We run a group of limb-fitting clinics that lends arms to wearers and repairs them in its own workshop. We need a right below-elbow myoelectric prosthetic arm with a five-motor hand.

1. Volume is about 100 a year, in one hand size. Every forearm is different, and we supply a scan with each order. This is a premium product: function and repair come before price.
2. The hand may be at most 215 mm from wrist to middle fingertip and 95 mm across the knuckles. The whole arm may weigh at most 1.5 kg.
3. On the first wearer the forearm ends 175 mm behind the wrist line. The arm must stay on without a shoulder harness.
4. The thumb must grip against two fingers with 34 N, and on a key with 14 N. A grip must hold without current.
5. The fingers must close fully within 1.2 s.
6. Four hooked fingers must carry 2 kg by a handle.
7. The wrist must turn under power through at least 280°, half a turn within 2.5 s, against 0.7 N m. It must hold 1 N m without current.
8. A push of 50 N on the front or back of any digit must do no damage.
9. The wearer must be able to take the hand off and put it on with the other hand, without tools. It must never come off by accident.
10. The usable muscle signals are on the upper arm, which is 88 mm across there. The elbow must bend freely.
11. One charge must last 12 hours of wear.
12. The arm meets dust, rain and splashes, but is not put under water. Surfaces on the skin must be assessed to ISO 10993-1.
13. Our workshop must be able to exchange any worn finger, motor or battery.

**Design reasoning**

## What the grips ask of a finger

The 34 N grip sets the drives: two fingers press 17 N each on a parked thumb. The middle finger is the worse one, pressed 48 mm from its middle joint. That joint turns about 1.14 times as fast as the knuckle, so the knuckle needs 17 N × (25 + 48 + 55) mm = 2.2 N m.

A 50 N push sets the strength. The 2 kg handle asks little: 4.9 N a finger × (54 + 2 × 12) mm = 0.38 N m on a nearly straight finger, against 0.61 N m rated.

## Where the space runs out

| Choice | Taken | Alternative, and why it loses |
|---|---|---|
| Finger motor | Above its screw, geared 14:39 | In line, its tail lies 56.5 + 6.8 + 31 = 94 mm behind the knuckle. The little finger's knuckle is only 90 mm from the wrist face. |
| Gearing | 2.79:1 before the screw | Driven directly, the nut pulls about 60 N and gives 0.9 N m of the 2.2 needed. |
| Wrist drive | Motor on the axis, second stage of 63:15 | On the gearbox alone, the brake holds 2 mN m × 150 = 0.3 N m. |
| Battery | Beside the end of the forearm | End to end, it reaches 183 mm behind the wrist. The forearm starts at 175. |
| Wires through the wrist | Coaxial slip-ring connector | A cable loop must wind through 320°, and be unplugged whenever the hand comes off. |
| Muscle signals | Radio from an arm band | A lead across the elbow is pulled at every bend. |

## A finger that pulls hard and folds when knocked

The motor turns an M2.5 × 0.45 screw, whose nut draws into the palm. At stall, 12.8 mN m through the gears gives a pull of about 159 N. In the tripod pose this acts 15.6 mm from the knuckle: 2.49 N m against 2.18, which leaves 0.31 for friction and the return spring. At a friction of 0.15 the knuckle pivot takes 214 N × 2.25 mm × 0.15 = 0.07 N m and the other pins about 0.10. The slanting clevis link presses the nut against its tube with 40 N in all, which costs 40 N × 0.15 × 15.6 mm = 0.09 N m. The return spring, wound by about 155°, holds back 0.029 N m × 1.14 = 0.03 N m. That makes 0.29. All this holds at 7.4 V: a tenth of a volt less costs about 0.03 N m, so a part-drained pack no longer gives the middle finger its 17 N. Gears of 15:38 would give 2.26 N m and leave only 0.08. With 14:39 a finger closes in 1.1 s, and its screw gear has 0.25 mm of room all round in the palm shell.

The screw's lead angle is 3.7° and its friction angle about 6.6°, so it locks itself and needs no brake. The nut travels 24.4 mm at 24 mm/s.

A brass clevis link joins the nut to a pin in a slot of the first segment. A blow on the back of the finger moves the pin along the slot and folds the finger by up to 35° before the screw feels it.

A crossed steel link bends the outer segment. With 50 N on a straight long finger it pulls 50 × 47 / 3.9 = about 605 N. Its knee stands 2.7 mm off the line of pull, so the 3 × 3.2 mm shank sees 605/9.6 + 605 × 2.7/5.12 = 382 MPa. That calls for hard 301 strip. The 2.5 mm pin presses 6.6 mm of nylon with 37 MPa.

With the finger just off its straight stop, and some help from friction in the pivots, I estimate the screw's pull at 590 N, or 174 MPa on its 3.4 mm² stress area. A thrust bearing takes it. A bronze bush takes the push.

## A thumb with two places

Tripod and key grip need the thumb in different planes. The other hand swings it through 68° between two stops. A ball plunger holds each end: 41 N × tan 55° × 10.5 mm = 0.6 N m.

The same motor and screw lie inside the thumb, but geared 15:38, as a screw gear of 39 teeth would have only 0.2 mm of room there. The thumb can do without the slower gears: in the tripod grip its screw holds it by friction, and on a key it presses an estimated 16 N against the 14 needed. As the thumb closes on a key, a fold of its rubber bellows meets the screw gear and can wear through. New folds or a shield over the gear have to be worked out, and the model has neither yet. Two steel links bend the tip along with the base. The thumb has no folding slot, so a 50 N push on the back reaches the screw as about 560 N. On the 12.1 mm² collar face that is 46 MPa.

## Turning the hand, and letting it go

The 150:1 motor drives two idlers, and they turn teeth inside the collar. Their side loads cancel on the motor's shaft. Speed is 58 / 4.2 rpm, or about 83°/s. The drive is rated 0.83 N m at the hand. The brake holds 2 mN m × 150 × 4.2 = 1.26 N m before gear friction adds to it.

Two 6806 bearings 11 mm apart carry 2.9 kN × 11 mm = 32 N m. The worst load is a 50 N push on the middle finger's pad: 50 N × 216 mm = 11 N m.

The hand enters by three lugs, one wider than the others, so it fits one way only. A lock ring shuts them in with an eighth of a turn. The ring moves only while a sprung button is pressed by 1.9 mm, so release takes two separate actions.

## Pieces at 100 arms a year

This volume does not pay for injection tools. Loaded metal is cut from bar or strip, and sculpted nylon is sintered, which also lets every socket follow its scan.

| Pieces | Material | Process and what it asks |
|---|---|---|
| Chassis, knuckle blocks, first finger segments, thumb bracket, motor plates | aluminium 6061-T6 | milled; corners take a cutter's radius |
| Wrist plate, collar, housing, stem, rings, drive tubes | aluminium 6061-T6 | turned; lugs, holes and inside teeth follow |
| Outer finger segments, thumb, covers, sockets, cases | PA12 | sintered; pin holes reamed in line |
| Lead screws, pivots, middle pins, motor pinions | stainless 303 | turned; pinions hobbed |
| Finger links; return and latch springs | spring steel 301 | laser cut and reamed; coiled |
| Thumb links, plug retainer | stainless 304 | laser cut |
| Wrist gears, detent plate | stainless 420 | hobbed or laser cut; hardened |
| Drive nuts, bushes | phosphor bronze | turned |
| Screw gears, clevis links | brass C360 | hobbed; milled |
| Pads, gaiter, bellows, sleeve | EPDM | compression moulded |

The pockets of the first finger segments are still drawn with square corners, which a cutter leaves round. The knuckle block's edges run 0.2 mm from the pocket's walls and would meet the round corners before the finger is straight. The corners need a relief or the edges a chamfer, and the model has neither yet.

Motors, bearings, slip ring, plunger, radio modules, cells, muscle sensors and screws are bought. The strap loop is leather. An elastic cord loops round the wrist and the ring finger.

## Staying on the arm

A 3 mm inner socket lies in a 2.2 mm outer one. Its brim springs in by 5 mm a side above the elbow's condyles, and the arm hangs there.

## Power and wires

The pack is 7.4 V, 2.2 Ah. Five digit motors at 0.55 A, the wrist motor at 0.4 A and its brake at 0.1 A draw 3.3 A, or 24 W. The controller keeps the digits' sum under 5.5 A, enough for three at 1.8 A, and cuts a stalled digit after 0.3 s.

Finger leads rise to the hand board through windows in the chassis. The thumb's lead runs under its rubber bellows. Six ways cross the wrist: two each for plus, minus and signals.

## Building and repairing it

Each screw, bearing and nut goes into its tube, and the bush is set to 0.03 mm of end float. Fingers and drives are pinned together and screwed to the chassis from above. Palm shell, thumb, wrist plate, board, rubber and back cover follow. The wrist is built separately and locked into the socket before the inner socket goes in.

## Check against the brief

| Need | Verdict |
|---|---|
| 1. Cost | not costed |
| 2. Size | met: 99 + 42 + 55 = 196 mm long of 215, about 86 mm across of 95 |
| 2. Mass | budget 1.15 kg, but the pieces add up to about 1.33 kg by estimate, with the four first segments in aluminium, some 10 g heavier each than in nylon; within 1.5, to be weighed |
| 3. Fit, no harness | length met: the inner socket's hollow starts 171 mm behind the wrist, the forearm at 175; its shape is to be checked against the scan, and its hold on the arm tested |
| 4. 34 N and 14 N | 34 N not shown: 2.49 N m less 0.29 for friction and the return spring leaves 2.20 against 2.18, about 1% in hand at 7.4 V and nothing on a lower pack, so the digit motors must be stronger; key grip estimated at 16 N; both to be tested |
| 4. Hold without current | by calculation the screws lock down to a friction of 0.06, against 0.10 assumed; to be tested greased and shaken |
| 5. Closing | 1.1 s by calculation; to be tested |
| 6. 2 kg | met by the fingers and their drives, 0.38 N m against 0.61; the socket's hold on the arm under this load is to be tested, and heavier carrying is not established |
| 7. Wrist | met at 7.4 V: 320° against 280°, 180 / 83 = 2.2 s against 2.5, 0.83 N m against 0.7, holds 1.26 N m against 1; time on a drained pack to be tested |
| 8. 50 N push | not established until tested: links, pins, screws and wrist bearings are worked out; a first segment can see about 65 MPa round its knuckle pivot, above the tensile strength of nylon, so it is milled from aluminium, which yields at about 276 MPa |
| 9. Hand release | needs no tools and two actions, so one knock cannot free the hand by design; this and one-handed use to be tested |
| 10. Signals | band fits, and no wire crosses the elbow; free bending in the socket to be tested |
| 11. 12 h | band met, 300 mAh / 20 mA = 15 h; main pack allows 183 mA on average, to be tested |
| 12. Weather, skin | weather missed as long as the thumb's bellows can rub on its screw gear, and the finger pivots and the band's USB port and switch slot lack seals; skin not yet assessed to ISO 10993-1, which the inner socket, the strap loop's screw heads inside it, the arm band and the sensors need; the rest to be tested |
| 13. Repair | possible, but a whole finger or a digit motor means parting and rebonding the thumb's rubber |

These weak spots stay open:
- The finger pivots are open and unsealed; they need seals.
- The thumb cannot fold away from a blow; if the 50 N push harms it, it needs a slot like the fingers'.
- The four finger plugs are alike, and only marked; they need different keys.
- The bayonet takes no other maker's hand; whether the clinics want that is still to be asked.
- The arm is about 0.18 kg over its mass budget.

Before release, the thumb's bellows must be kept off its screw gear, the first segments' pockets must be made fit for milling, the digit drives must gain pull, the pivots, USB port and switch slot must be sealed, the skin surfaces must be assessed, and the 50 N push on each digit, the grip and the closing time must be tested.

design.py (build123d, millimetres) builds the pieces and their assembly, and ends with product, the parts list, where each made piece names the folder of its shop programs. Its other words: bodies: what moves as one, the first standing still; joins: how the copies of a body hold; joints: a tree, each at 0 in the pose drawn; stops: copies that meet at the end of a range; loops: pins that close a linkage; couples: gears, screws, belts and cables; followers: pushed along until they touch; springs: their two ends; cables: drawn only; order: each copy with the way it comes from, and how far; show: about six seconds of the product at work; stands: false if it is held, hung or bolted down; mounted: what a wall, door or bench holds; slings: cloth or cord fast to two bodies; bends: pressed aside as the other moves; yearly: how many are made in a year; spec: the ratings, loads, sizes and flows of such a product; drives: what moves each axis; tools: tool points with their payload; harnesses: wires and cables with their ends, holds and runs, cut to length. Part 1 of 4:

FILE: design.py
"""Right below-elbow myoelectric arm: five-motor hand, wrist rotator, socket and sensor band.

In the arm's and the hand's frames X runs to the fingertips, Y to the thumb side and Z out of the back of the hand.
The origin is the middle of the wrist face. Turned profiles are lists of (x, diameter).
"""
import math
from functools import cache

from build123d import *


ARM_HEIGHT = 58.6
PRONATION = 25
KNUCKLE_POSE, KNUCKLE_RANGE = 6, 90
THUMB_OPPOSED, SWING_RANGE = 90, 68  # from +Y toward the palm
THUMB_OPEN, THUMB_RANGE = 45, 35  # from +X

# Pins, fits and threads
PIN_D, LINK_PIN_D, STOP_PIN_D, MIDDLE_PIN_D, PIVOT_D = 2, 2.5, 3, 4, 4.5
PIN_OVER, PIN_PLAY = 0.02, 0.05  # over the H7 holes that grip them: the bought pins, ground to 0.005, and the holes that run on them
PIN_EYE, LINK_PIN_EYE = PIN_D + PIN_PLAY, LINK_PIN_D + PIN_PLAY
RUN, KNURL, BEARING_FIT = 0.04, 0.08, 0.006  # bearing journals are k5; the outer rings slide into H7 seats
BOND = 0.3  # play of a sintered bore that is bonded
PIVOT_HEAD_D, PIVOT_HEAD_T, PIVOT_SEAT_D = 6, 1, 6.4
PIVOT_KEY, PIVOT_PILOT = (2, 2), (2.05, 3)  # size and depth: a second hexagon key holds the pivot while its screw is turned
PITCH = {2: 0.4, 3: 0.5, 4: 0.7, 8: 1.25}
SEAM = (0.5, 0.6)  # width and depth of a joint line

# Fingers: knuckle pivot, fan angle, outer segment's length
FINGERS = {"index": ((96, 26, 6), 2, 48), "middle": ((99, 5, 9), -1.5, 55), "ring": ((96, -16, 6), -5, 55), "little": ((90, -36, -1), -9.5, 44)}
FIRST_LENGTH = 42
LINK_ANCHOR = (6.5, 7)  # on the knuckle block
# 50 N on the pad of a straight finger pull the link with 605 N: 380 MPa in its hard steel, 37 MPa in the nylon round its pin and 31 round the middle bush
LINK_LENGTH, LINK_T, LINK_EYE, LINK_SHANK, LINK_KNEE = 43.2, 3, 2.7, 3.2, (35.5, -2.7)
OUTER_CRANK, OUTER_CRANK_ANGLE = 8.2, 48
DRIVE_PIN, FOLD_SLOT = (13.5, -10.4), [(13.8, -10.4), (18.2, -9.3), (21.5, -7.2)]
KNUCKLE_W, FORK_W, TONGUE_W = 11, 3.2, 10
KNUCKLE_NOSE = (11, 3.5, 4)  # corner and radius: a straight finger lies against it, and spares its drive
LINK_NOTCH = (16.5, 5.6)  # end and width, in the back of the first segment
FINGER_GRIP = 15.4  # between the pivot's heads
FINGER_DIMPLE = ((36.5, 0), 4, 7.3)  # place, diameter, floor
SHOULDER_X, TANG_X, RING_X, TANG_SCREW_X = -6, -18.5, -14.5, -14.5
LANE_TOP, LANE_BOTTOM = 4, -7.5
CLEVIS_LENGTH, CLEVIS_T, CLEVIS_WALL = 13.5, 2.5, 1
CLEVIS_EYES = ((0, PIN_D), (CLEVIS_LENGTH, LINK_PIN_D))
LINK_EYES = ((0, PIN_EYE), (LINK_LENGTH, LINK_PIN_D))
MIDDLE_PIN_OUT = [(-7.8, 3.4), (-7.5, MIDDLE_PIN_D - RUN), (5.3, MIDDLE_PIN_D - RUN), (5.5, MIDDLE_PIN_D + KNURL), (7.5, MIDDLE_PIN_D + KNURL), (7.8, 3.5)]
BRIDGE_Z, SPRING_SEAT = 7.6, (9.5, 6.9)  # diameter and width
MIDDLE_BUSH_D, MIDDLE_BUSH_OVER = 6.4, 0.05  # it is pressed through both cheeks of the outer segment, and is the spring's arbor
MIDDLE_BUSH_OUT = [(-TONGUE_W / 2, 6.2), (0.3 - TONGUE_W / 2, MIDDLE_BUSH_D + MIDDLE_BUSH_OVER), (TONGUE_W / 2, MIDDLE_BUSH_D + MIDDLE_BUSH_OVER)]
SPRING_WIRE, SPRING_R, SPRING_TURNS, SPRING_PITCH = 0.7, 3.95, 8, 0.72
SPRING_LEGS = ((12.6, 16), (8.7, -6))  # length and rise in the first and the outer segment
SPRING_PRELOAD = 100  # it holds a straight finger up against its weight
# Rows of lofts: x, half width, bottom, top, fullness
FIRST_ROWS = [(-7, 8.6, -17, 11, 5), (7, 8.6, -17, 9.8, 4.5), (22, 7.4, -17, 9.4, 4), (35, 7.8, -16, 9.5, 4), (48, 7.8, -14, 9.5, 4)]
OUTER_ROWS = [(-6, 7.3, -13, 5.6, 3.2), (-1, 7.3, -12.7, 5.7, 3.1), (4, 7.3, -12, 5.8, 3), (12, 7.1, -8.4, 6, 2.6)]
FINGERTIP_ROWS = [(-25, 6.6, -5.8, 6.8, 2.4), (-21, 6.6, -6.8, 6.5, 2.45), (-15, 6.7, -10, 3.8, 2.6), (-8, 6.5, -12.6, 0.6, 2.8), (-3, 5.7, -13, -2.4, 2.7), (-0.8, 4.3, -12, -4.8, 2.5), (0, 2.2, -10.2, -7, 2.3)]
FINGER_PAD = [(-19, -7), (1, -8), (1, -16), (-19, -16)]  # from the tip
LEAN_X, TIP_LEAN = 8, {"index": -5, "middle": 3.5, "ring": 3.5, "little": 3.5}  # index and middle pads close in on the thumb's plane
CORD_D, BACK_KNOT, FINGER_KNOT = 2, (36, -7, 26.4), (23, 0, 14.5)
FINGER_LOOP = [(1, 9.2, 1.5), (12, 8.2, -3.5), (23, 7.9, -1), (28, 6.2, 5)]

# Drive, from the screw's axis at the motor plate's front face; one size for all five digits, but for the thumb's gears
DRIVE_AT = (-56.5, 0, -14)
MODULE, PINION_TEETH, WHEEL_TEETH, BACKLASH = 0.4, 14, 39, 0.04
THUMB_PINION_TEETH, THUMB_WHEEL_TEETH = 15, 38  # the same distance apart; the smaller wheel has more room in the thumb's shell
MOTOR_Z = MODULE * (PINION_TEETH + WHEEL_TEETH) / 2
MOTOR_D, MOTOR_L, MOTOR_NOSE, MOTOR_SHAFT, MOTOR_FLAT = 12, 31, 5.5, 2, 0.85
PLATE_T, PLATE_W, PLATE_TOP, PLATE_SCREW_Y = 4, 13.4, LANE_TOP - DRIVE_AT[2], -4.7
SCREW_D, LEAD, THREAD_FROM, THREAD_TO = 2.5, 0.45, -0.6, 30
NUT_D, NUT_LENGTH, NUT_THREAD, NUT_SLOT = 6.4, 32, 6, 2.7
NUT_HEAD, NUT_STOP, THUMB_NUT_STOP = (7, 4.8), 29.9, 23  # the head meets the step in its tube 0.1 past a straight finger or an open thumb
TUBE_D, SPIGOT_D, WHEEL_BORE = 9, 8, 3
THRUST_BEARING, SEAT_FRONT = (3, 8, 3.5), -0.3  # F3-8M: bore, outside, height; it takes the pull of the grip, 590 N at rest
# The bronze bush guides the screw and takes its push: 50 N on the back of the open thumb are 560 N, and 46 MPa on the collar. It is screwed in to the end float and locked
SEAT_BACK, BUSH_THREAD, FINE_PITCH, BUSH_SLOT, END_FLOAT = -6.8, 8.5, 0.5, (1.2, 0.6), 0.03
JOURNAL_D, SCREW_COLLAR_D, COLLAR_X = 4, 5.6, (-4.4, SEAT_FRONT - THRUST_BEARING[2])
BUSH_FACE, BUSH_TAPPED = COLLAR_X[0] - END_FLOAT, -3.6
BUSH_OUT = [(SEAT_BACK, BUSH_THREAD), (BUSH_FACE - 0.35, BUSH_THREAD), (BUSH_FACE, 7.8)]
# Each tube is screwed into its plate, which takes a push on the back of the thumb, or of a finger that is folded to the end of its slot
TUBE_HEAD, TUBE_THREAD, TUBE_RELIEF = 12.4, 11, (-PLATE_T, -2.9, 10.3)
TUBE_REAR = [(SEAT_BACK, TUBE_HEAD), (-PLATE_T, TUBE_HEAD), (-PLATE_T, TUBE_THREAD), (-0.5, TUBE_THREAD), (-0.1, 10.2), (-0.1, TUBE_D)]
TUBE_OUT = [*TUBE_REAR, (38, TUBE_D), (38, SPIGOT_D - RUN), (41.7, SPIGOT_D - RUN), (42, 7.4)]
THUMB_TUBE_OUT = [*TUBE_REAR, (41.7, TUBE_D), (42, 8.4)]
WHEEL_X, PINION_X = (-9.6, -7.1), (-9.7, -6.7)
SCREW_OUT = [(-9.9, 2.4), (WHEEL_X[0], WHEEL_BORE + KNURL), (WHEEL_X[1], WHEEL_BORE + KNURL), (WHEEL_X[1], 3.7), (SEAT_BACK, JOURNAL_D - 0.03), (COLLAR_X[0], JOURNAL_D - 0.03), (COLLAR_X[0], SCREW_COLLAR_D),
             (COLLAR_X[1], SCREW_COLLAR_D), (COLLAR_X[1], 3 + BEARING_FIT), (-1.7, 3 + BEARING_FIT), (-1.4, SCREW_D), (THREAD_TO - 0.3, SCREW_D), (THREAD_TO, 1.9)]
NUT_OUT = [(-NUT_LENGTH, 6.2), (0.4 - NUT_LENGTH, NUT_HEAD[0]), (NUT_HEAD[1] - NUT_LENGTH, NUT_HEAD[0]), (NUT_HEAD[1] - NUT_LENGTH, NUT_D - RUN), (2.6, NUT_D - RUN), (3, 5.6)]
NUT_IN = [(-NUT_LENGTH, SCREW_D), (NUT_THREAD - NUT_LENGTH, SCREW_D), (NUT_THREAD - NUT_LENGTH, 3.2), (3, 3.2)]  # the wide part holds the grease

# Thumb
SWING_AT, SWING_SHAFT_D = (0, 15, -12), 4
THUMB_PIVOT, THUMB_LENGTH, TIP_BEND = (16.5, 30), 75, 15
THUMB_DRIVE_AT = (17, 0, -6.3)
THUMB_ANCHOR, TIP_LINK_PIN, TIP_DRIVE_PIN = (13.3, 36.5), (4, -5.6), (7.4, -9.9)
THUMB_LINK_T, THUMB_LINK_Y, THUMB_ROOM = 2, 7.85, 9.2  # the two links buckle at 140 N on the pad
THUMB_WEB_X, THUMB_WEB_Y = (48.5, 60), 6.4  # inside each link a web ties the tube's bed to the shell's back, against the clevis link's side pull
TIP_RELIEF, TIP_RELIEF_ANGLE = (8, 5.5), 45  # length and width: the links lie there when the thumb is closed
THUMB_GRIPS, THUMB_BOSS_D = (26, 22), 11  # between the heads of base and tip pivot; 34 N on the pad press the base ears with 13 MPa
BRACKET_W, BRACKET_X, TAIL = 13.4, (6.2, 22.3), 17.2
MAGNET_X, MAGNET_SIZE, BRACKET_EYE = 17.5, (6, 2), (15.5, 6)
# The ball sits in a hole's edge at 55 degrees: 41 N x tan 55 x 10.5 mm holds the swing with 0.6 N m before friction
DETENT_R, DETENT_SEAT, DETENT_PLATE = 10.5, 3.7, (6, 1.5)
SWING_PLUNGER = (8, 16, 4.5, 1.5)  # thread, length, ball, stroke
STOP_R, STOP_ANGLE, STOP_SEAT, STOP_DEPTH = 4.8, 40, 5.2, 3
SHELL_SCREW, WIRE_GRIP = (59, 3.6), (28, 0, 11.6)
FLUTES, FLUTE_SIZE, FLUTE_ANGLE = [(41.5 + 4.2 * k, 4.5 - 0.7 * k, 8 - 0.6 * k) for k in range(4)], (2.2, 1), 72  # lower end and length; width and depth
THUMB_ROWS = [(-7, 11.4, -14, 13.6, 3.2), (11, 11.5, -15.7, 13.8, 3.1), (28, 11.8, -12.6, 13.8, 3), (45, 11.8, -12.2, 13.9, 2.7), (58, 11.5, -12.4, 11, 2.7), (69, 11.4, -13, 8.4, 3), (82, 11.4, -13, 8, 3.4)]
TIP_ROWS = [(-6, 9.4, -13, 5.6, 3.2), (8, 9.4, -13.2, 4.2, 3.2), (19, 9.4, -12, 2.8, 3), (27, 9.3, -9.2, 3.3, 3), (32, 8.6, -6.4, 3.1, 3.1), (34.2, 7.4, -4.4, 2.2, 3.1), (35, 5.8, -2.6, 0.8, 3.1)]
THUMB_PAD = [(15, -14), (15, -9.5), (29, -4.6, 4), (31, 5), (38, 5), (38, -14)]  # it wraps round the end, where the fingers meet it
SLEEVE_WALL, SLEEVE_CUFF = 1, 3
SLEEVE_ROWS = [(4, 16, -16.3, 15.6, 2.5), (11, 14.8, -16.7, 15.5, 2.8), (20, 13.8, -15.2, 15.2, 2.9), (30, 13.2, -13.5, 15, 2.9), (39, 12.8, -13.1, 15.1, 2.8)]
SLEEVE_PLEATS = (8, 14.5, 21, 28, 35.5)
# Crests and valleys of the bellows: height, tilt, then the reach to the thumb side, palm side, front and rear, and fullness. The deep folds on the palm side pay out 30 mm for the swing
BELLOWS_WALL, BELLOWS_LAND, BELLOWS_FOOT = 1, 0.9, [(3, 0), (38.5, 0), (38.5, 21.5, 18), (3, 21.5, 7)]  # the foot carries the lowest fold on the palm
BELLOWS_ROWS = [(-9.5, 0, 6, 12, 16, 5, 2), (-6.2, 0, 19, 18, 23, 13, 2.4), (-2, 0, 21, 18, 26, 13.5, 2.6), (2, 0, 22.5, 19, 27, 15, 2.7), (7, 0, 19.5, 20, 25, 14, 2.5),
                (12, 4, 21, 22, 23.5, 16.5, 2.2), (14.5, 8, 18, 14.5, 21, 14, 2.2), (16.5, 10, 20.5, 21, 21, 17, 2.2), (18.5, 15, 17.5, 14, 18.5, 14, 2.2), (20.5, 17, 20, 21, 18.7, 17.5, 2.2),
                (22.5, 24, 17, 15, 16.5, 14.5, 2.3), (25, 28, 19, 21, 17.5, 18.5, 2.3), (27.5, 37, 17, 16.5, 16, 15.5, 2.4)]

# Palm: outlines (y, z) round each section, from the thumb side over the back
WRIST_R, COVER_WALL, PALM_WALL = 24.1, 1.6, 1.8
WRIST_ROUND = [(WRIST_R * math.cos(k * math.pi / 6), WRIST_R * math.sin(k * math.pi / 6)) for k in range(12)]
KNUCKLE_ARCH = [(38, 2), (34.5, 16), (22, 21.5), (4, 23.5), (-19, 21), (-39.5, 13), (-47, -4), (-42, -21), (-23, -21), (0, -16), (21, -16.5), (34.5, -12)]
PALM_SECTIONS = [
    (0, WRIST_ROUND), (5, WRIST_ROUND),
    (14, [(28.5, 0), (25.5, 13.5), (14.5, 22), (0, 24.5), (-14, 22), (-26, 13), (-31, -2), (-28, -17), (-15, -24.5), (0, -24.5), (14, -22), (25.5, -13)]),
    (25, [(34, 0), (30, 14.5), (18, 22.5), (1, 24.5), (-16, 22.5), (-30, 13), (-38, -4), (-35, -22), (-19, -27), (0, -23.5), (17, -22), (30.5, -14.5)]),
    (39, [(37, 0), (33.5, 15), (20, 22.5), (2, 24.5), (-17, 22.5), (-33, 13), (-42, -4), (-38, -22.5), (-20, -26), (0, -21), (19, -20.5), (33.5, -14.5)]),
    (58, [(38, 1), (34.5, 15.5), (21, 22.5), (3, 24.5), (-18, 22.5), (-36.5, 13), (-45, -4), (-40.5, -21.5), (-22, -23), (0, -18), (20, -18), (34.5, -13)]),
    (76, KNUCKLE_ARCH), (95, KNUCKLE_ARCH)]
STRAP_EDGE, STRAP_CREASE, SEAM_Z = [(44, 40), (22, 16, 10), (19, -4, 4)], (3.5, 0.8), 3.3  # side view of the strap's front edge; how far behind it, and width
COVER_TONGUE, COVER_FEET = ((21, 33), (2.6, 12.6), 1.2), [(36, 24.5, 12), (36, -23, 5)]  # the cover's rear end lies under the strap, and stands on the deck
PALM_RIBS, PALM_FOLDS = [44 + 5 * k for k in range(7)], (22.5, 27)
PANEL_SEAM = [(48.6, -10.5), (48.6, -6), (77, 0.4), (77, -9), (75.6, -9), (75.6, -1.1), (49.8, -6.9), (49.8, -10.5)]  # round the panel beside the index finger
FLAP_W, GAITER_FLAPS = 10, [(0, -37, [(3.9, 6), (6.7, 6), (8.8, 0), (8.8, -9), (14, -12), (14, 7.6), (3.9, 7.6)]),  # finger, place and section (y, z) beside it
                            (3, -29, [(-5.5, 6), (-8.3, 6), (-8.3, 4), (-11, -2), (-16, -5), (-16, 7.6), (-5.5, 7.6)])]
COVER_SCREWS, COVER_SEAT = [(80, 15.4, 15), (75, -23.6, 12)], 4.5  # where the bosses stand on the chassis
BUTTON_AT, BUTTON_Z, BUTTON_SIZE = (50, 2), 22.6, (9, 6)
BUTTON_PANEL, PANEL_DEPTH = [(39.5, -5.5, 7), (66, -5.5, 3), (66, 9.5, 3), (39.5, 9.5, 7)], 0.4
SHELL_WALL, SHELL_RIBS, SHELL_POSTS, SHELL_SEAT = 1.2, (46, 66), [(58, 15.3), (54, -21.3)], 4
SHELL_SIDE = [(9, -40), (9, -2, 3), (44, -2, 3), (52, -8.5, 3), (70, -8.5), (70, -40)]
GUARD_X, GUARD_D, GUARD_WALL = (-10.3, -6.5), 16.9, 1  # the room round each screw gear

# Chassis and hand board
FOOT_X, DECK_T, RIB_Z, LANE_W = 6, 2, 3, 13.6
BULKHEAD, CHEEK, CHEEK_Z = 9.5, 13, 8  # behind the knuckle pivots; the cheek beside the index finger steps up into the cover
LUG_X = (22.5, 27)
FOOT_SCREWS = [(14 * math.cos(math.radians(a)), 14 * math.sin(math.radians(a))) for a in (55, 130, 210)]
FOOT_DOWEL = (-13, 2)
BOARD_T, BOARD_Z = 1, 15.8
HAND_BOARD = [(26, -19, 1), (64, -19, 1), (64, 22, 1), (26, 22, 1), (26, 18.5, 1), (17, 18.5, 1), (17, 12.5, 1), (26, 12.5, 1)]
HAND_BOARD_HOLES, BOARD_THREAD = [(50, 15.3), (50, -13)], 7  # the hole over the ring finger's lane is tapped through
FINGER_PLUG_Y = {"index": 16.5, "middle": 6.5, "ring": -3.5, "little": -13.5}
THUMB_PLUG_Y, SUPPLY_PLUG_Y = 7.6, -4.4
FINGER_LEADS = [(27, (73, 20, 16.5)), (24, (74, 6, 17.5)), (29, (73.5, -7, 17)), (42, (70, -18, 16.5), (69, -28, 14))]  # length, way to the plug

# Wrist module
MODULE_D, COLLAR_D, STUB_D, CUP_D, LOCK_RING_D, HOUSING_BORE = 50, 45, 37.5, 42, 47.5, 47
LUGS, LUG_D, LUGS_X, LUG_ROOT = [(40, 9.5), (160, 7), (280, 7)], 44.8, (-6, -3), 1.1  # angle and width: the wide one lets the hand in one way only
# The latch button's bolt stands in a keyhole of the ring. Only when it is pressed in flush does its stem run in the slot, whose ends stop the ring. It lies lower than the grip bars
LOCK_TURN, LOCK_X, LATCH_ANGLE, LATCH_STROKE = 45, -12, 172, 1.9
LATCH_BORE, LATCH_FLOOR, LATCH_GUIDE, KEYHOLE_D, KEYHOLE_SLOT = 4.5, 14.2, 2.1, 4.7, (9.5, 3.2)  # the slot is cut this far from each of its ends, and this wide
LATCH_BOLT, LATCH_STEM_D, LATCH_GROOVE, LATCH_CLIP = (19, 22.4, 4.4), 3, (12.7, 13.15, 1.5), (4, 0.4)  # from the wrist's axis; DIN 6799, size 1.5
LATCH_OUT = [(11.7, 1.6), (11.9, 2), (LATCH_FLOOR + LATCH_STROKE, 2), (LATCH_FLOOR + LATCH_STROKE, LATCH_STEM_D), (LATCH_BOLT[0], LATCH_STEM_D), (LATCH_BOLT[0], LATCH_BOLT[2]), LATCH_BOLT[1:],
             (LATCH_BOLT[1], LATCH_STEM_D), (25, LATCH_STEM_D), (25.3, 2.4)]
LATCH_SPRING, LATCH_FITTED = (0.4, 4.2, 3, 6.5), LATCH_BOLT[0] - LATCH_FLOOR  # wire, outside, active turns, free length: 2.5 N, and 5 N pressed
WRIST_PLATE_OUT = [(-8.5, 36.5), (-8, STUB_D - RUN), (0, STUB_D - RUN), (0, COLLAR_D), (5.6, COLLAR_D), (FOOT_X, 44.2)]
WRIST_PLATE_IN = [(-8.5, 34), (0, 34), (0, 10), (FOOT_X, 10)]
LOCK_RING_OUT = [(-16.8, 46.7), (-16.4, LOCK_RING_D), (-0.3, LOCK_RING_D)]
LOCK_RING_IN = [(-16.8, 37), (-15.25, 37), (-15.25, CUP_D), (-0.6, CUP_D), (-0.3, 42.6)]
LOCK_GROOVE = (LUGS_X[0] - 0.7, LUGS_X[1] + 0.05, LUG_D + 0.5)
CAGE_ANGLE, CAGE_T = 15, 1.6
WRIST_BEARING, WRIST_BEARING_X = (30, 34, 42, 7), (-25.5, -36.5)  # 6806: 2.9 kN x 11 mm bears 32 N m
COLLAR_OUT = [(-39.2, 29.4), (-38.9, 30 + BEARING_FIT), (-18.5, 30 + BEARING_FIT), (-18.5, 33), (-15.2, 33), (-15.2, 41.2), (-14.8, CUP_D - 2 * RUN), (0, CUP_D - 2 * RUN)]
CLIP_GROOVE = (-38.1, -36.5, 28.6)  # DIN 471, 30 mm shaft
NOSE_THREAD, NOSE_RELIEF = (46, 0.75, -25, -20), (-26.6, -25, 44.8)  # diameter, pitch, from and to; the nut's mouth runs on over the relief
NUT_THREAD_X = (-26.2, -19.7)
BEARING_NUT_OUT = [(-26.2, MODULE_D), (-17.8, MODULE_D), (-17.3, 49)]
BEARING_NUT_IN = [(-26.2, 46.4), (-26, NOSE_THREAD[0]), (-18.5, NOSE_THREAD[0]), (-18.5, 39.5), (-17.3, 39.5)]
NUT_GROOVE, BEARING_SPACER = (-21.8, -21.2, 49.4), (39.5, 41.9, 4)
WEB_X = (-43, -39.5)
WRIST_MOTOR_D, WRIST_MOTOR_L, WRIST_MOTOR_BOSS, WRIST_MOTOR_SHAFT, WRIST_MOTOR_FLAT, WRIST_MOTOR_SCREWS = 16, 68, 7, 3, 1, [(4.6, 4.6), (-4.6, -4.6)]
HOUSING_OUT = [(-76, 49.4), (-75.7, MODULE_D), (-27, MODULE_D), (-26.6, 49.2), (-26.6, NOSE_THREAD[0]), (NOSE_THREAD[3] - 0.7, NOSE_THREAD[0]), (NOSE_THREAD[3] - 0.1, 44.8), (-18.8, 44.8)]
HOUSING_IN = [(-76, HOUSING_BORE), (WEB_X[0], HOUSING_BORE), (WEB_X[0], WRIST_MOTOR_BOSS), (WEB_X[1], WRIST_MOTOR_BOSS), (WEB_X[1], 39.5), (-36.5, 39.5), (-36.5, 42), (-19.1, 42), (-18.8, 42.6)]
STEM_D, CAP_X = 30, -79.5
CAP_OUT = [(-104, 29), (-103.5, STEM_D - RUN), (-87, STEM_D - RUN), (-87, 32.6), (CAP_X, 32.6), (CAP_X, 48), (-79, 49), (-76, 49), (-76, HOUSING_BORE - RUN), (-75.3, HOUSING_BORE - RUN), (-75, 46.4)]
CAP_IN = [(-104, 22), (-94, 22), (-91, 26), (-78, 26), (-75, 32)]
ROTATOR_CLOCK, TIE_R, TIE_ANGLES = 22, 19.3, (0, 120, 240)
# The sun drives two idlers on pins in the web, and they the teeth inside the collar: their side loads cancel on the motor's shaft
WRIST_MODULE, SUN_TEETH, IDLER_TEETH, IDLER_PIN = 0.4, 15, 24, (3, 12)
RING_TEETH, IDLER_Y = SUN_TEETH + 2 * IDLER_TEETH, WRIST_MODULE * (SUN_TEETH + IDLER_TEETH) / 2
SUN_X, IDLER_X, RING_TEETH_X, RING_TIP_D = (-40, -34), (-39.3, -34.3), (-39.2, -33.5), 24.6
COLLAR_IN = [(RING_TEETH_X[0], RING_TIP_D), (RING_TEETH_X[1], RING_TIP_D), (RING_TEETH_X[1], 26.6), (-8.8, 26.6), (-8.8, STUB_D), (-0.5, STUB_D), (0, 38.5)]
GEAR_COVER_X, GEAR_COVER_D, COAXIAL_FLANGE, LEADS_Z, LEAD_PASSAGE = (-34, -31), 23.6, (21, 3), -9.2, (-10.4, 6.5)
# The coaxial plug floats under a retainer and centres itself in the hand's socket; two posts in notches of its flange keep it from turning
PLUG_FLOAT, PLUG_LIFT, POST_R, POST_ANGLE, POST_D, RETAINER_W, RETAINER_T = 0.4, 0.3, 9.6, 126, 4.2, 16, 1
POSTS, RETAINER_X = [polar(side * POST_R, POST_ANGLE) for side in (1, -1)], GEAR_COVER_X[1] + COAXIAL_FLANGE[1] + PLUG_LIFT
WRIST_BOARD_X, WRIST_BOARD_R, WRIST_BOARD_HOLES = -47, 22.5, [(17.5, 6), (-18.5, 0)]
WRIST_BOARD_RESTS = [(0, -18.5), (-11, 15)]  # two more spacers, bonded to the web, take the push on the supply plugs
BAND_X, BAND_T = (-63, -32), 0.9
RADIO_X, RADIO_HOLE_X, RADIO_SIZE = -52, -55, (14, 14, 3)

# Socket. Rows: x, underside, top, inner side, outer side, fullness
RING_D, RING_LOCK_X, RING_LOCK_ANGLE, RING_LOCK_SEAT, LOCK_SPACER = 43, -98.5, -38, 21, (4.3, 8, 6)  # the lock screw's tip stays within the stem's wall
RING_OUT = [(-106, 42), (-105.5, RING_D), (-92, RING_D), (-92, 48.5), (-87.6, 48.5), (-87, 47.3)]
RING_IN = [(-106, STEM_D), (-87.5, STEM_D), (-87, 31)]
RING_GROOVES = [(-90.2, -89.2, 47.3), (-104.5, -102.5, 40)]
SOCKET_ROWS = [(-92, -24, 24, -24, 24, 2), (-110, -26, 25, -24, 27.5, 2), (-134, -31, 28, -24, 34, 2.1), (-160, -35.5, 31.5, -24.5, 40.5, 2.2), (-185, -39.5, 34.5, -25.5, 46.5, 2.2), (-205, -42, 37.5, -27, 51, 2.2),
               (-222, -44, 48, -28, 54.5, 2.3), (-246, -46, 58, -29, 58, 2.4), (-275, -47, 66, -30, 59.5, 2.5), (-312, -47, 70, -30, 59.5, 2.5)]
SOCKET_WALL, LINER_GAP, LINER_WALL = 2.2, 0.4, 3
LINER_TIP_ROWS = [(-168, 10, 27, -1, 19, 2), (-175, 5.5, 31, -9, 28, 2), (-187, -3, 33.3, -19, 39.5, 2), (-205, -26, 36.8, -26.2, 50.2, 2.1), (-222, -38, 60, -27.6, 54.1, 1.85)]
# The brim's wings spring in by 5 mm a side above the elbow's condyles, and the arm hangs on them
LINER_WING_ROWS = [(-283, -47, 67, -29.5, 59, 2.5), (-297, -47, 69, -24.5, 54, 2.5), (-312, -47, 70, -28, 57.5, 2.5)]
SOCKET_TRIM = [(-80, 60), (-206, 60), (-207, 27, 12), (-240, 21, 40), (-277, 18, 20), (-288, -4, 14), (-258, -36, 30), (-248, -60), (-80, -60)]  # side view: x, y, radius
LINER_TRIM = [(-150, 60), (-214, 60), (-225, 42, 30), (-258, 36, 60), (-298, 32, 15), (-301, 8, 14), (-262, -36, 30), (-252, -60), (-150, -60)]
UNDER_ROWS = [(-68, -28.5, 28.5, -28.5, 28.5, 2), (-92, -32, 28, -28, 29, 2), (-110, -34, 28, -27.5, 32, 2), (-134, -37, 31, -27, 38, 2.1), (-160, -40, 35, -27.5, 44, 2.2), (-185, -43, 38, -28.5, 49.5, 2.2),
              (-205, -45.5, 41, -30, 54, 2.2), (-222, -47.5, 51, -31, 57.5, 2.3), (-246, -49.5, 61, -32, 61, 2.4), (-275, -50, 69, -33, 62.5, 2.5)]
UNDER_TRIM, UNDER_WALL = [(-70, -60), (-70, -22, 4), (-86, -1, 5), (-128, -6, 60), (-184, -20, 60), (-242, -24, 14), (-259, -38, 8), (-250, -60)], 2.2
UNDER_RIBS, UNDER_GROOVE = [-80 - 6 * k for k in range(28)], (1.8, 0.5)  # width and depth of the valleys
UNDER_SCREWS = [(-115, -29, 2.5), (-212, -44, 12.5)]
BRIM_AT, BRIM_ANGLE, BRIM_OUTER, BRIM_GRIP = (-199, 37, 5), -8, 4.2, 7
LOOP_W, LOOP_T, LOOP_R, LOOP_BEND, LOOP_LEGS = 11, 1.5, 16, 70, (15, 12)
PACK, PACK_AT = (70, 18.5, 36.5), (-113, -8, 2)
SADDLES, SADDLE_W, HOOP_T, PACK_GAP, PACK_PAD = (11, 47), 5, 2, 1, (50, 16, 1.5)  # the hoops squeeze the foam by a third
SWITCH_AT, SWITCH_SLOPE, SWITCH_SIZE = (-178, -39.2, 10), 8.5, (28, 13, 11)

# Sensor band
CUFF_AT, CUFF_TILT, CUFF_R, CUFF_W, CUFF_T = (-392, 80, 16), 40, 44, 44, 2
CASE_ANGLE, CASE_SIZE, CASE_WALL, CASE_FLOOR = -30, (42, 27, 15.5), 1.5, 1.5
LID_HOOKS, HOOK_W, HOOK = (-13.5, 13.5), 4, [(11, -1), (11.8, -1), (11.8, -7), (12.6, -7.7), (11.8, -9.4), (11, -9.4)]  # section (y, z): it lets go at 41 degrees
BAND_CELL, TRAY_Z, TRAY_T = (32, 20, 6), 8.3, 1.2  # the tray stands 0.8 clear of the cell
CONTROLLER_AT, CONTROLLER_SIZE, USB_C, USB_PROUD = (-2, 1.3, TRAY_Z + TRAY_T), (17.8, 21, 1.2), (8.94, 3.26, 7.35), 1.5  # USB Type-C receptacle
SLIDE_SWITCH, SLIDE_LEVER, SLIDE_TRAVEL, LEAD_HOLE_Z = (8.5, 3.7, 3.5), (2, 1.5, 2), 2, 11.4
SENSOR_ANGLES, SENSOR_D, SENSOR_HOLE = (-68, -98, -128), 18, 10
SENSOR_LEADS = [(4.5, 50), (0, 55), (-4.5, 60)]  # hole in the case, length up to it
LEAD_CLIP_ANGLE, LEAD_CLIP_SIZE, CLIP_LEADS, LEAD_D = -78, (9, 14, 4.4), {2: (-20, 23), 3: (-23.5, 50)}, 1.9  # place across the band, length from the sensor


# ---------------------------------------------------------------- geometry helpers

X, Y, Z = Vector(1, 0, 0), Vector(0, 1, 0), Vector(0, 0, 1)
CUT, KEEP = Mode.SUBTRACT, Mode.INTERSECT


def polar(radius, angle):
    return radius * math.cos(math.radians(angle)), radius * math.sin(math.radians(angle))


def radial(x, radius, angle):
    """A point at that angle about X, counted from +Y toward +Z."""
    return Vector(x, *polar(radius, angle))


def point(frame, x=0, y=0, z=0):
    return (frame * Pos(x, y, z)).position


def way(frame, x, y, z):
    return (point(frame, x, y, z) - frame.position).normalized()


def rod(start, along, d, length):
    return Solid.make_cylinder(d / 2, length, Plane(start, z_dir=along))


def cross(at, d, y0=-30, y1=30):
    """A round along Y through the point (x, z) of a side view."""
    return rod((at[0], y0, at[1]), Y, d, y1 - y0)


def block(xs, ys, zs):
    return Solid.make_box(xs[1] - xs[0], ys[1] - ys[0], zs[1] - zs[0], Plane((xs[0], ys[0], zs[0])))


def tapped(start, along, d, depth):
    """A blind thread, drilled two pitches deeper."""
    return rod(start, along, d, depth) + rod(start, along, d - PITCH[d], depth + 2 * PITCH[d])


def blind_seat(start, along, d, depth):
    """A reamed blind hole, drilled a little deeper."""
    return rod(start, along, d, depth) + rod(start, along, d - 0.2, depth + 0.6)


def countersink(start, along, d):
    return Solid.make_cone(d / 2, 0, d / 2, Plane(start, z_dir=along))


def outline(corners):
    """A face through corners (u, v) or (u, v, radius)."""
    spots, edges, ends = [Vector(c[0], c[1]) for c in corners], [], []
    for k, corner in enumerate(corners):
        here = spots[k]
        if len(corner) < 3:
            ends.append((here, None, here))
            continue
        back, on = (spots[k - 1] - here).normalized(), (spots[(k + 1) % len(spots)] - here).normalized()
        half = math.acos(back.dot(on)) / 2
        reach = corner[2] / math.tan(half)
        ends.append((here + back * reach, here + (back + on).normalized() * corner[2] * (1 / math.sin(half) - 1), here + on * reach))
    for k, (first, middle, last) in enumerate(ends):
        edges.append(Edge.make_line(ends[k - 1][2], first))
        if middle is not None:
            edges.append(Edge.make_three_point_arc(first, middle, last))
    face = Face(Wire(edges))
    return face if face.normal_at().Z > 0 else -face


def side_prism(corners, half):
    """A side view (x, z), half as wide to each side."""
    return Solid.extrude(Plane.XZ.offset(half) * outline(corners), Y * 2 * half)


def plan_prism(corners, z0, z1):
    return Solid.extrude(Plane.XY.offset(z0) * outline(corners), Z * (z1 - z0))


def closed_spline(points):
    return Wire([Edge.make_spline(points, periodic=True, parameters=list(range(len(points) + 1)))])


def hoop(x, spots):
    return closed_spline([Vector(x, y, z) for y, z in spots])


def oval_spots(y0, y1, z0, z1, fullness, widest=None):
    """A superellipse across X, at its highest where y = widest."""
    middle = (y0 + y1) / 2 if widest is None else widest
    spots = []
    for k in range(20):
        c, s = polar(1, 18 * k + 9)
        r = (abs(c) ** fullness + abs(s) ** fullness) ** (-1 / fullness)
        spots.append((middle + r * c * (y1 - middle if c > 0 else middle - y0), (z0 + z1) / 2 + r * s * (z1 - z0) / 2))
    return spots


def oval(x, *sizes):
    return hoop(x, oval_spots(*sizes))


def evenly(rows, count):
    """Rows at even steps, on curves that pass through the given rows and never overshoot them."""
    rates = [[(v - u) / (b[0] - a[0]) for u, v in zip(a, b)] for a, b in zip(rows, rows[1:])]
    slopes = [rates[0], *([2 * p * q / (p + q) if p * q > 0 else 0 for p, q in zip(a, b)] for a, b in zip(rates, rates[1:])), rates[-1]]
    spread = []
    for i in range(count):
        x = rows[0][0] + (rows[-1][0] - rows[0][0]) * i / (count - 1)
        k = max(k for k in range(len(rates)) if (x - rows[k][0]) / (rows[-1][0] - rows[0][0]) >= 0)
        step = rows[k + 1][0] - rows[k][0]
        t = (x - rows[k][0]) / step
        spread.append([(1 - t) ** 2 * ((1 + 2 * t) * a + t * step * p) + t * t * ((3 - 2 * t) * b + (t - 1) * step * q) for a, b, p, q in zip(rows[k], rows[k + 1], slopes[k], slopes[k + 1])])
    return spread


def pleat(x, crests):
    """How far a gaiter's folds stand out at x."""
    return max(0, 1 - min(abs(x - crest) for crest in crests) / 2.6)


def digit_skin(rows, inset=0):
    return Solid.make_loft([oval(x, inset - half, half - inset, z0 + inset, z1 - inset, n) for x, half, z0, z1, n in rows])


def back_seam(rows):
    """The joint line along the back of a digit."""
    width, depth = SEAM
    floor = [(x, top - depth) for x, _, _, top, _ in evenly(rows, 9)]
    return side_prism([(rows[0][0], 20), *floor, (rows[-1][0], 20)], width / 2)


def socket_skin(rows, inset=0):
    return Solid.make_loft([oval(x, y0 + inset, y1 - inset, z0 + inset, z1 - inset, n, max(0, min((y0 + y1) / 2, y0 + 26))) for x, y0, y1, z0, z1, n in evenly(rows, 22)])


def shrunk(spots, inset):
    """A closed outline moved inward."""
    moved = []
    for k, (y, z) in enumerate(spots):
        along = (Vector(spots[(k + 1) % len(spots)]) - Vector(spots[k - 1])).normalized()
        moved.append((y - along.Y * inset, z + along.X * inset))
    return moved


@cache
def palm_skin(inset=0):
    return Solid.make_loft([hoop(x, shrunk(spots, inset)) for x, spots in PALM_SECTIONS])


def half_section(outside, inside=None):
    inside = inside or [(outside[0][0], 0), (outside[-1][0], 0)]
    return outline([(x, d / 2) for x, d in outside + inside[::-1]])


def groove(x0, x1, d):
    return rod((x0, 0, 0), X, d + 12, x1 - x0) - rod((x0, 0, 0), X, d, x1 - x0)


def gear_face(module, teeth, x):
    """Involute teeth of 20 degrees across X, one of them on +Y."""
    pitch = module * teeth / 2
    base, root, tip = pitch * math.cos(math.radians(20)), pitch - 1.25 * module, pitch + module
    unrolled = lambda r: math.tan(math.acos(min(base / r, 1))) - math.acos(min(base / r, 1))
    half = lambda r: math.degrees((math.pi * module / 2 - BACKLASH) / (2 * pitch) + unrolled(pitch) - unrolled(r))
    start, edges = max(base, root), []
    for k in range(teeth):
        at = lambda r, side, tooth=k: radial(x, r, 360 * tooth / teeth + side * half(r))
        for side in (-1, 1):
            edges.append(Edge.make_three_point_arc(at(start, side), at((start + tip) / 2, side), at(tip, side)))
            if root < start:
                edges.append(Edge.make_line(at(root, side), at(start, side)))
        edges += [Edge.make_line(at(tip, -1), at(tip, 1)), Edge.make_line(at(root, 1), at(root, -1, k + 1))]
    return Face(Wire(edges))


def inner_teeth(module, teeth, tip_d):
    """The corners (y, z) of the hole in a gear with inside teeth, one of its teeth on +Y."""
    pitch = module * teeth / 2
    base, root = pitch * math.cos(math.radians(20)), pitch + 1.25 * module
    unrolled = lambda r: math.tan(math.acos(base / r)) - math.acos(base / r)
    half = lambda r: math.degrees((math.pi * module / 2 + BACKLASH) / (2 * pitch) + unrolled(pitch) - unrolled(r))
    flank = (tip_d / 2, pitch + module / 4, root)
    return [polar(r, 360 * (k + 0.5) / teeth + side * half(r)) for k in range(teeth) for side in (-1, 1) for r in flank[::-side]]


def d_section(d, flat, play=0):
    """A motor shaft with one flat, on +X."""
    radius, flat = (d + play) / 2, flat + play / 2
    half = math.sqrt(radius ** 2 - flat ** 2)
    return Face(Wire([Edge.make_three_point_arc((flat, half), (-radius, 0), (flat, -half)), Edge.make_line((flat, -half), (flat, half))]))


def hex_socket(top, across, depth):
    return plan_prism([polar(across / math.sqrt(3), 60 * k) for k in range(6)], top - depth, top + 1)


# ---------------------------------------------------------------- frames and linkages

def middle_angle(knuckle):
    """The middle joint's flexion that the crossed link gives at this flexion of the knuckle."""
    x, z = polar(FIRST_LENGTH, -knuckle)
    span = math.dist((x, z), LINK_ANCHOR)
    turn = math.degrees(math.acos((LINK_LENGTH ** 2 - span ** 2 - OUTER_CRANK ** 2) / (2 * span * OUTER_CRANK)))
    return math.degrees(math.atan2(LINK_ANCHOR[1] - z, x - LINK_ANCHOR[0])) + turn - knuckle - OUTER_CRANK_ANGLE


def between(frame, start, end):
    """A link's place: its origin on start, its X toward end, its Y that of the frame."""
    along = (end - start).normalized()
    return Location(Plane(start, x_dir=along, z_dir=along.cross(way(frame, 0, 1, 0))))


def pin_frame(frame, at):
    return frame * Pos(at[0], 0, at[1])


def fingertip(length, lean):
    """The end of an outer segment, in that segment's frame."""
    return Pos(LEAN_X, 0, 0) * Rot(0, 0, lean) * Pos(length - LEAN_X, 0, 0)


def nut_frame(drive, pin):
    """Where the nut's pin stands when its clevis link reaches that pin."""
    local = (drive.inverse() * pin).position
    return drive * Pos(local.X - math.sqrt(CLEVIS_LENGTH ** 2 - local.Z ** 2), 0, 0)


TO_X, FROM_X, TO_Y, FROM_Y = Rot(0, 90, 0), Rot(0, -90, 0), Rot(-90, 0, 0), Rot(90, 0, 0)  # a standard part's Z turned to +X, -X, +Y, -Y
ARM = Location(Plane((0, 0, ARM_HEIGHT), x_dir=(0, -1, 0), z_dir=(-1, 0, 0)))
HAND = ARM * Rot(-PRONATION, 0, 0)
ROTATOR = ARM * Rot(ROTATOR_CLOCK, 0, 0)
IDLERS = [ROTATOR * Pos(0, side * IDLER_Y, 0) for side in (1, -1)]
WRIST_BOARD = ROTATOR * Pos(WRIST_BOARD_X, 0, 0) * FROM_X

MIDDLE_POSE = middle_angle(KNUCKLE_POSE)
OUTER_PIN = polar(OUTER_CRANK, -OUTER_CRANK_ANGLE)
LANES = [Pos(at) * Rot(0, 0, fan) for at, fan, _ in FINGERS.values()]
KNUCKLES = [HAND * lane for lane in LANES]
FIRSTS = [k * Rot(0, KNUCKLE_POSE, 0) for k in KNUCKLES]
OUTERS = [f * Pos(FIRST_LENGTH, 0, 0) * Rot(0, MIDDLE_POSE, 0) for f in FIRSTS]

SWING_IN_HAND = Pos(SWING_AT) * Rot(-90 - THUMB_OPPOSED, 0, 0)
THUMB_IN_SWING = Pos(THUMB_PIVOT[0], 0, THUMB_PIVOT[1]) * Rot(0, -THUMB_OPEN, 0)
SWING = HAND * SWING_IN_HAND
THUMB = SWING * THUMB_IN_SWING
TIP = THUMB * Pos(THUMB_LENGTH, 0, 0) * Rot(0, TIP_BEND, 0)
THUMB_LINK_ENDS = pin_frame(SWING, THUMB_ANCHOR), pin_frame(TIP, TIP_LINK_PIN)
THUMB_LINK = between(THUMB, *(end.position for end in THUMB_LINK_ENDS))
THUMB_LINK_LENGTH = (THUMB_LINK_ENDS[1].position - THUMB_LINK_ENDS[0].position).length
TAIL_ANGLES = (180 - THUMB_OPPOSED, 180 - THUMB_OPPOSED + SWING_RANGE)
STOP_SLOT = (TAIL_ANGLES[0] + STOP_ANGLE + 1.6, TAIL_ANGLES[1] + STOP_ANGLE - 1.6)
STOP_PIN = radial(BRACKET_X[0], STOP_R, STOP_ANGLE - 90)

DRIVES = [k * Pos(DRIVE_AT) for k in KNUCKLES] + [THUMB * Pos(THUMB_DRIVE_AT)]
DRIVE_PINS = [pin_frame(f, DRIVE_PIN) for f in FIRSTS] + [pin_frame(TIP, TIP_DRIVE_PIN)]
NUTS = [nut_frame(drive, pin) for drive, pin in zip(DRIVES, DRIVE_PINS)]

LOOP = Pos(BRIM_AT) * Rot(BRIM_ANGLE, 0, 0) * Location(Plane((0, 0, 0), x_dir=(0, 0, -1), z_dir=(0, 1, 0)))
LOOP_END = Pos(LOOP_LEGS[0], 0, -LOOP_R) * Rot(0, LOOP_BEND, 0) * Pos(LOOP_LEGS[1], 0, LOOP_R)
BRIMS = [LOOP, LOOP * LOOP_END]
SWITCH = Pos(SWITCH_AT) * Rot(0, 0, SWITCH_SLOPE) * FROM_Y
CUFF = ARM * Pos(CUFF_AT) * Rot(0, 0, -CUFF_TILT)
CASE, LEAD_CLIP, *SENSORS = [CUFF * Rot(angle, 0, 0) * Pos(0, CUFF_R + CUFF_T, 0) * TO_Y for angle in (CASE_ANGLE, LEAD_CLIP_ANGLE, *SENSOR_ANGLES)]


def behind_knuckles(distance, z0=-40, z1=40, back=-5):
    """All that lies more than this distance behind the four knuckle pivots."""
    edge = [(*tuple(point(lane, -distance, y))[:2], 2) for lane in LANES for y in (9, -9)][1:-1]
    first, last = point(LANES[0], -distance, 25), point(LANES[-1], -distance, -25)
    return plan_prism([(back, first.Y), (first.X, first.Y), *edge, (last.X, last.Y), (back, last.Y)], z0, z1)


# ---------------------------------------------------------------- fingers

def make_knuckle_block():
    with BuildPart() as knuckle:
        with BuildSketch(Plane.XZ):
            add(outline([(TANG_X, LANE_TOP, 0.5), (SHOULDER_X, LANE_TOP), (SHOULDER_X, 12.5, 1), (KNUCKLE_NOSE[0], 11.6, 4.6), KNUCKLE_NOSE, (2.5, -5, 4), (-4, LANE_BOTTOM, 3),
                         (RING_X, LANE_BOTTOM, 1.7), (RING_X, -19.8, 1), (TANG_X, -19.8, 1)]))
            with Locations((SHOULDER_X - 1.1, LANE_TOP + 1.1)):
                Circle(1.7, mode=CUT)  # relief for the bulkhead's edge
        extrude(amount=KNUCKLE_W / 2, both=True)
        add(block((-2.6, 12), (-FORK_W / 2, FORK_W / 2), (-10, 14)), mode=CUT)
        add([cross((0, 0), PIVOT_D), cross(LINK_ANCHOR, PIN_D)], mode=CUT)
        add(rod((TANG_X, 0, DRIVE_AT[2]), X, SPIGOT_D, 8), mode=CUT)
        add(tapped((TANG_SCREW_X, 0, LANE_TOP), -Z, 3, 6.5), mode=CUT)
    return knuckle.part

def make_first_segment():
    nose, (notch_x, notch_w) = KNUCKLE_NOSE[0], LINK_NOTCH
    with BuildPart() as segment:
        add(digit_skin(FIRST_ROWS))
        with BuildSketch(Plane.XZ):
            add(outline([(0, -5.5), (8.6, -5.5, 1), (9.4, -14, 3.4), (20.5, -13.2, 12), (29, -10, 6), (34, -4.4, 5), (FIRST_LENGTH, -4.6), (FIRST_LENGTH, 4.6), (35.4, 6, 1.5), (34.4, 11),
                         (nose, 11), (nose, 6.6, 2), (4.5, 6.8, 6), (-1.5, 5.2)]))
            Circle(5.5)
            with Locations((FIRST_LENGTH, 0)):
                Circle(4.6)
        extrude(amount=10, both=True, mode=KEEP)
        add(side_prism([(-7, -15), (8.4, -15), (8.4, 0.9), KNUCKLE_NOSE, (nose, 12), (-7, 12)], KNUCKLE_W / 2 + 0.2), mode=CUT)
        with BuildSketch(Plane.XY.offset(BRIDGE_Z - 0.4)):
            with Locations((nose, 0)):
                SlotOverall(2 * (notch_x - nose), notch_w)
        extrude(amount=4, mode=CUT)
        add(side_prism([(30, BRIDGE_Z), (29, -3), (32, -9), (49, -9), (49, BRIDGE_Z)], TONGUE_W / 2 + 0.25), mode=CUT)
        add(side_prism([(5, BRIDGE_Z), (5, -7), (24, -7), (33, -9.6), (33, BRIDGE_Z)], LINK_T / 2 + 0.3), mode=CUT)
        add(side_prism([(5, -4), (5, -15), (24, -15), (24, -4)], NUT_D / 2 + 0.25), mode=CUT)
        with BuildSketch(Plane.XZ):  # the drive pin leaves its seat along this slot when the finger is folded from outside, by up to 35 degrees
            SlotArc(Edge.make_three_point_arc(*FOLD_SLOT), LINK_PIN_D + 0.2)
        extrude(amount=10, both=True, mode=CUT)
        add([cross((0, 0), PIVOT_D), cross((FIRST_LENGTH, 0), MIDDLE_PIN_D), cross(DRIVE_PIN, LINK_PIN_EYE)], mode=CUT)
        for at, d, floor in (((0, 0), PIVOT_SEAT_D, FINGER_GRIP / 2), FINGER_DIMPLE):
            add([cross(at, d, floor), cross(at, d, y1=-floor)], mode=CUT)
    return segment.part


def outer_skin(length, lean):
    tip = [fingertip(length, lean) * oval(x, -half, half, z0, z1, n) for x, half, z0, z1, n in FINGERTIP_ROWS]
    return Solid.make_loft([oval(x, -half, half, z0, z1, n) for x, half, z0, z1, n in OUTER_ROWS] + tip)


def outer_segment(finger):
    length, lean = FINGERS[finger][2], TIP_LEAN[finger]
    (seat_d, seat_w), (leg, rise) = SPRING_SEAT, SPRING_LEGS[1]
    roof = SPRING_R + SPRING_WIRE / 2
    with BuildPart() as segment:
        add(outer_skin(length, lean))
        with BuildSketch(Plane.XZ):
            add(outline([(-0.8, 4.9), (5, 7), (5, 9), (length + 1, 9), (length + 1, -16), (14, -16), (11, -8.2, 2), (OUTER_PIN[0] - 1.2, -10, 3.2), (-4, -3)]))
            Circle(5)
        extrude(amount=10, both=True, mode=KEEP)
        for side in (1, -1):  # the tongue, between the first segment's ears
            with BuildSketch(Plane.XZ.offset(side * TONGUE_W / 2)):
                add(outline([(-7, 9), (1.5, 9), (1.5, 4), (5.2, -1.3), (14.5, -9.5), (14.5, -16), (-7, -16)]))
                Circle(5.1)
            extrude(amount=side * 5, mode=CUT)
        add(side_prism([(-7, 0), (6, -1), (10, -5), (10, -14), (-7, -14)], LINK_T / 2 + 0.2), mode=CUT)
        add([cross((0, 0), seat_d, -seat_w / 2, seat_w / 2), side_prism([(-7, 8), (2.5, 8), (2.5, -3), (0, -4), (-7, -4)], seat_w / 2)], mode=CUT)  # the spring's seat
        add(Rot(0, -rise, 0) * side_prism([(0, roof + 0.4), (leg - 1, roof), (leg + 1, roof), (leg + 1, 1.5), (0, 1.5)], seat_w / 2), mode=CUT)
        add([cross((0, 0), MIDDLE_BUSH_D), cross(OUTER_PIN, LINK_PIN_EYE)], mode=CUT)
        add(fingertip(length, lean) * side_prism(FINGER_PAD, 10), mode=CUT)
        wells = [fingertip(length, lean) * cross(at, 2.6, y1=y) for at, y in (((-22, 0), -5.8), ((-7, -4.6), -5.4))]
        add([cross((9, 2.5), 2.6, y1=-5.6), *wells], mode=CUT)
        add(fingertip(length, lean) * back_seam([(OUTER_ROWS[-1][0] - length, *OUTER_ROWS[-1][1:])] + FINGERTIP_ROWS[:-2]), mode=CUT)
    return segment.part


def make_index_outer_segment():
    return outer_segment("index")


def make_long_outer_segment():
    return outer_segment("middle")


def make_little_outer_segment():
    return outer_segment("little")


def make_finger_pad():
    length = FINGERS["index"][2]
    with BuildPart() as pad:
        add(Pos(-length, 0, 0) * outer_skin(length, 0))
        add(side_prism(FINGER_PAD, 10), mode=KEEP)
    return pad.part


def make_coupling_link():
    with BuildPart() as link:
        with BuildSketch():
            spine = [(0, 0.3), LINK_KNEE, (LINK_LENGTH, -1)]  # cranked past the knuckle pivot and the spring
            add(outline([(x, y + LINK_SHANK / 2) for x, y in spine] + [(x, y - LINK_SHANK / 2) for x, y in spine[::-1]]))
            for x, d in LINK_EYES:
                with Locations((x, 0)):
                    Circle(LINK_EYE)
                    Circle(d / 2, mode=CUT)
        extrude(amount=LINK_T)
    return link.part


def spring_legs():
    """Root, direction and length of each leg, in the first segment's directions about the middle pivot."""
    (back, back_rise), (front, front_rise) = SPRING_LEGS
    slope = front_rise - MIDDLE_POSE
    half = SPRING_PITCH * (SPRING_TURNS - (back_rise + slope) / 360) / 2
    side = lambda radius, angle, y=0: Vector(polar(radius, angle)[0], y, polar(radius, angle)[1])
    return (side(SPRING_R, 90 - back_rise, -half), side(1, 180 - back_rise), back), (side(SPRING_R, 90 + slope, half), side(1, slope), front)


def make_return_spring():
    half = spring_legs()[1][0].Y + SPRING_WIRE / 2 + 0.02
    with BuildPart() as spring:
        with BuildSketch(Plane.XZ):
            Circle(SPRING_R + SPRING_WIRE / 2 + 0.02)
            Circle(SPRING_R - SPRING_WIRE / 2 - 0.02, mode=CUT)
        extrude(amount=half, both=True)
        add([rod(root, along, SPRING_WIRE, length) for root, along, length in spring_legs()])
    return spring.part


def make_middle_bush():
    with BuildPart() as bush:
        revolve(half_section(MIDDLE_BUSH_OUT, [(side * TONGUE_W / 2, MIDDLE_PIN_D) for side in (-1, 1)]), Axis.X)
    return bush.part


def make_middle_pin():
    with BuildPart() as pin:
        revolve(half_section(MIDDLE_PIN_OUT), Axis.X)
    return pin.part


def pivot_profile(grip):
    return [(-PIVOT_HEAD_T, PIVOT_HEAD_D - 0.8), (0.4 - PIVOT_HEAD_T, PIVOT_HEAD_D), (0, PIVOT_HEAD_D), (0, PIVOT_D - RUN), (grip - 0.3, PIVOT_D - RUN), (grip, PIVOT_D - 0.6)]


def pivot_pin(grip):
    with BuildPart() as pin:
        revolve(half_section(pivot_profile(grip)), Axis.X)
        add(tapped((grip, 0, 0), -X, 3, 7), mode=CUT)
        add([rod((-PIVOT_HEAD_T, 0, 0), X, *PIVOT_PILOT), FROM_X * hex_socket(PIVOT_HEAD_T, *PIVOT_KEY)], mode=CUT)
    return pin.part


def make_knuckle_pivot():
    return pivot_pin(FINGER_GRIP)


def make_thumb_base_pivot():
    return pivot_pin(THUMB_GRIPS[0])


def make_thumb_pivot():
    return pivot_pin(THUMB_GRIPS[1])


# ---------------------------------------------------------------- drive

def make_clevis_link():
    flank = math.degrees(math.acos((PIN_D - LINK_PIN_D) / 2 / CLEVIS_LENGTH))
    with BuildPart() as clevis:
        with BuildSketch(Plane.XZ):
            with BuildLine():
                small, large = [ThreePointArc(*(X * x + Vector(polar(d / 2 + CLEVIS_WALL, a)) for a in (flank, end, -flank))) for (x, d), end in zip(CLEVIS_EYES, (180, 0))]
                Line(small @ 0, large @ 0)
                Line(small @ 1, large @ 1)
            make_face()
        extrude(amount=CLEVIS_T / 2, both=True)
        add(block((4.6, 7.8), (-2.2, 2.2), (-1.1, 1.7)))
        add([cross((x, 0), d) for x, d in CLEVIS_EYES], mode=CUT)
    return clevis.part


def make_drive_nut():
    with BuildPart() as nut:
        revolve(half_section(NUT_OUT, NUT_IN), Axis.X)
        add(block((-NUT_SLOT, 4), (-NUT_SLOT / 2, NUT_SLOT / 2), (-5, 5)), mode=CUT)
        add(cross((0, 0), PIN_EYE), mode=CUT)
    return nut.part


def make_lead_screw():
    with BuildPart() as screw:
        revolve(half_section(SCREW_OUT), Axis.X)
    return screw.part


def tube_bore(stop):
    seat, head = THRUST_BEARING[1], NUT_HEAD[0] + 0.2
    return [(SEAT_BACK, BUSH_THREAD), (BUSH_TAPPED, BUSH_THREAD), (BUSH_TAPPED, seat), (SEAT_FRONT, seat), (SEAT_FRONT, head), (stop, head), (stop, NUT_D), (TUBE_OUT[-1][0], NUT_D)]


def make_drive_tube():
    with BuildPart() as tube:
        revolve(half_section(TUBE_OUT, tube_bore(NUT_STOP)), Axis.X)
        add(groove(*TUBE_RELIEF), mode=CUT)
    return tube.part


def make_thumb_drive_tube():
    with BuildPart() as tube:
        revolve(half_section(THUMB_TUBE_OUT, tube_bore(THUMB_NUT_STOP)), Axis.X)
        add(groove(*TUBE_RELIEF), mode=CUT)
    return tube.part


def make_screw_bush():
    width, depth = BUSH_SLOT
    with BuildPart() as bush:
        revolve(half_section(BUSH_OUT, [(x, JOURNAL_D) for x in (SEAT_BACK, BUSH_FACE)]), Axis.X)
        add(block((SEAT_BACK, SEAT_BACK + depth), (-width / 2, width / 2), (-5, 5)), mode=CUT)
    return bush.part


def plate_outline(gap=0):
    half = PLATE_W / 2 + gap
    return outline([(-half, PLATE_TOP + gap, 0.6), (-half, -half, half - 0.1), (half, -half, half - 0.1), (half, PLATE_TOP + gap, 0.6)])
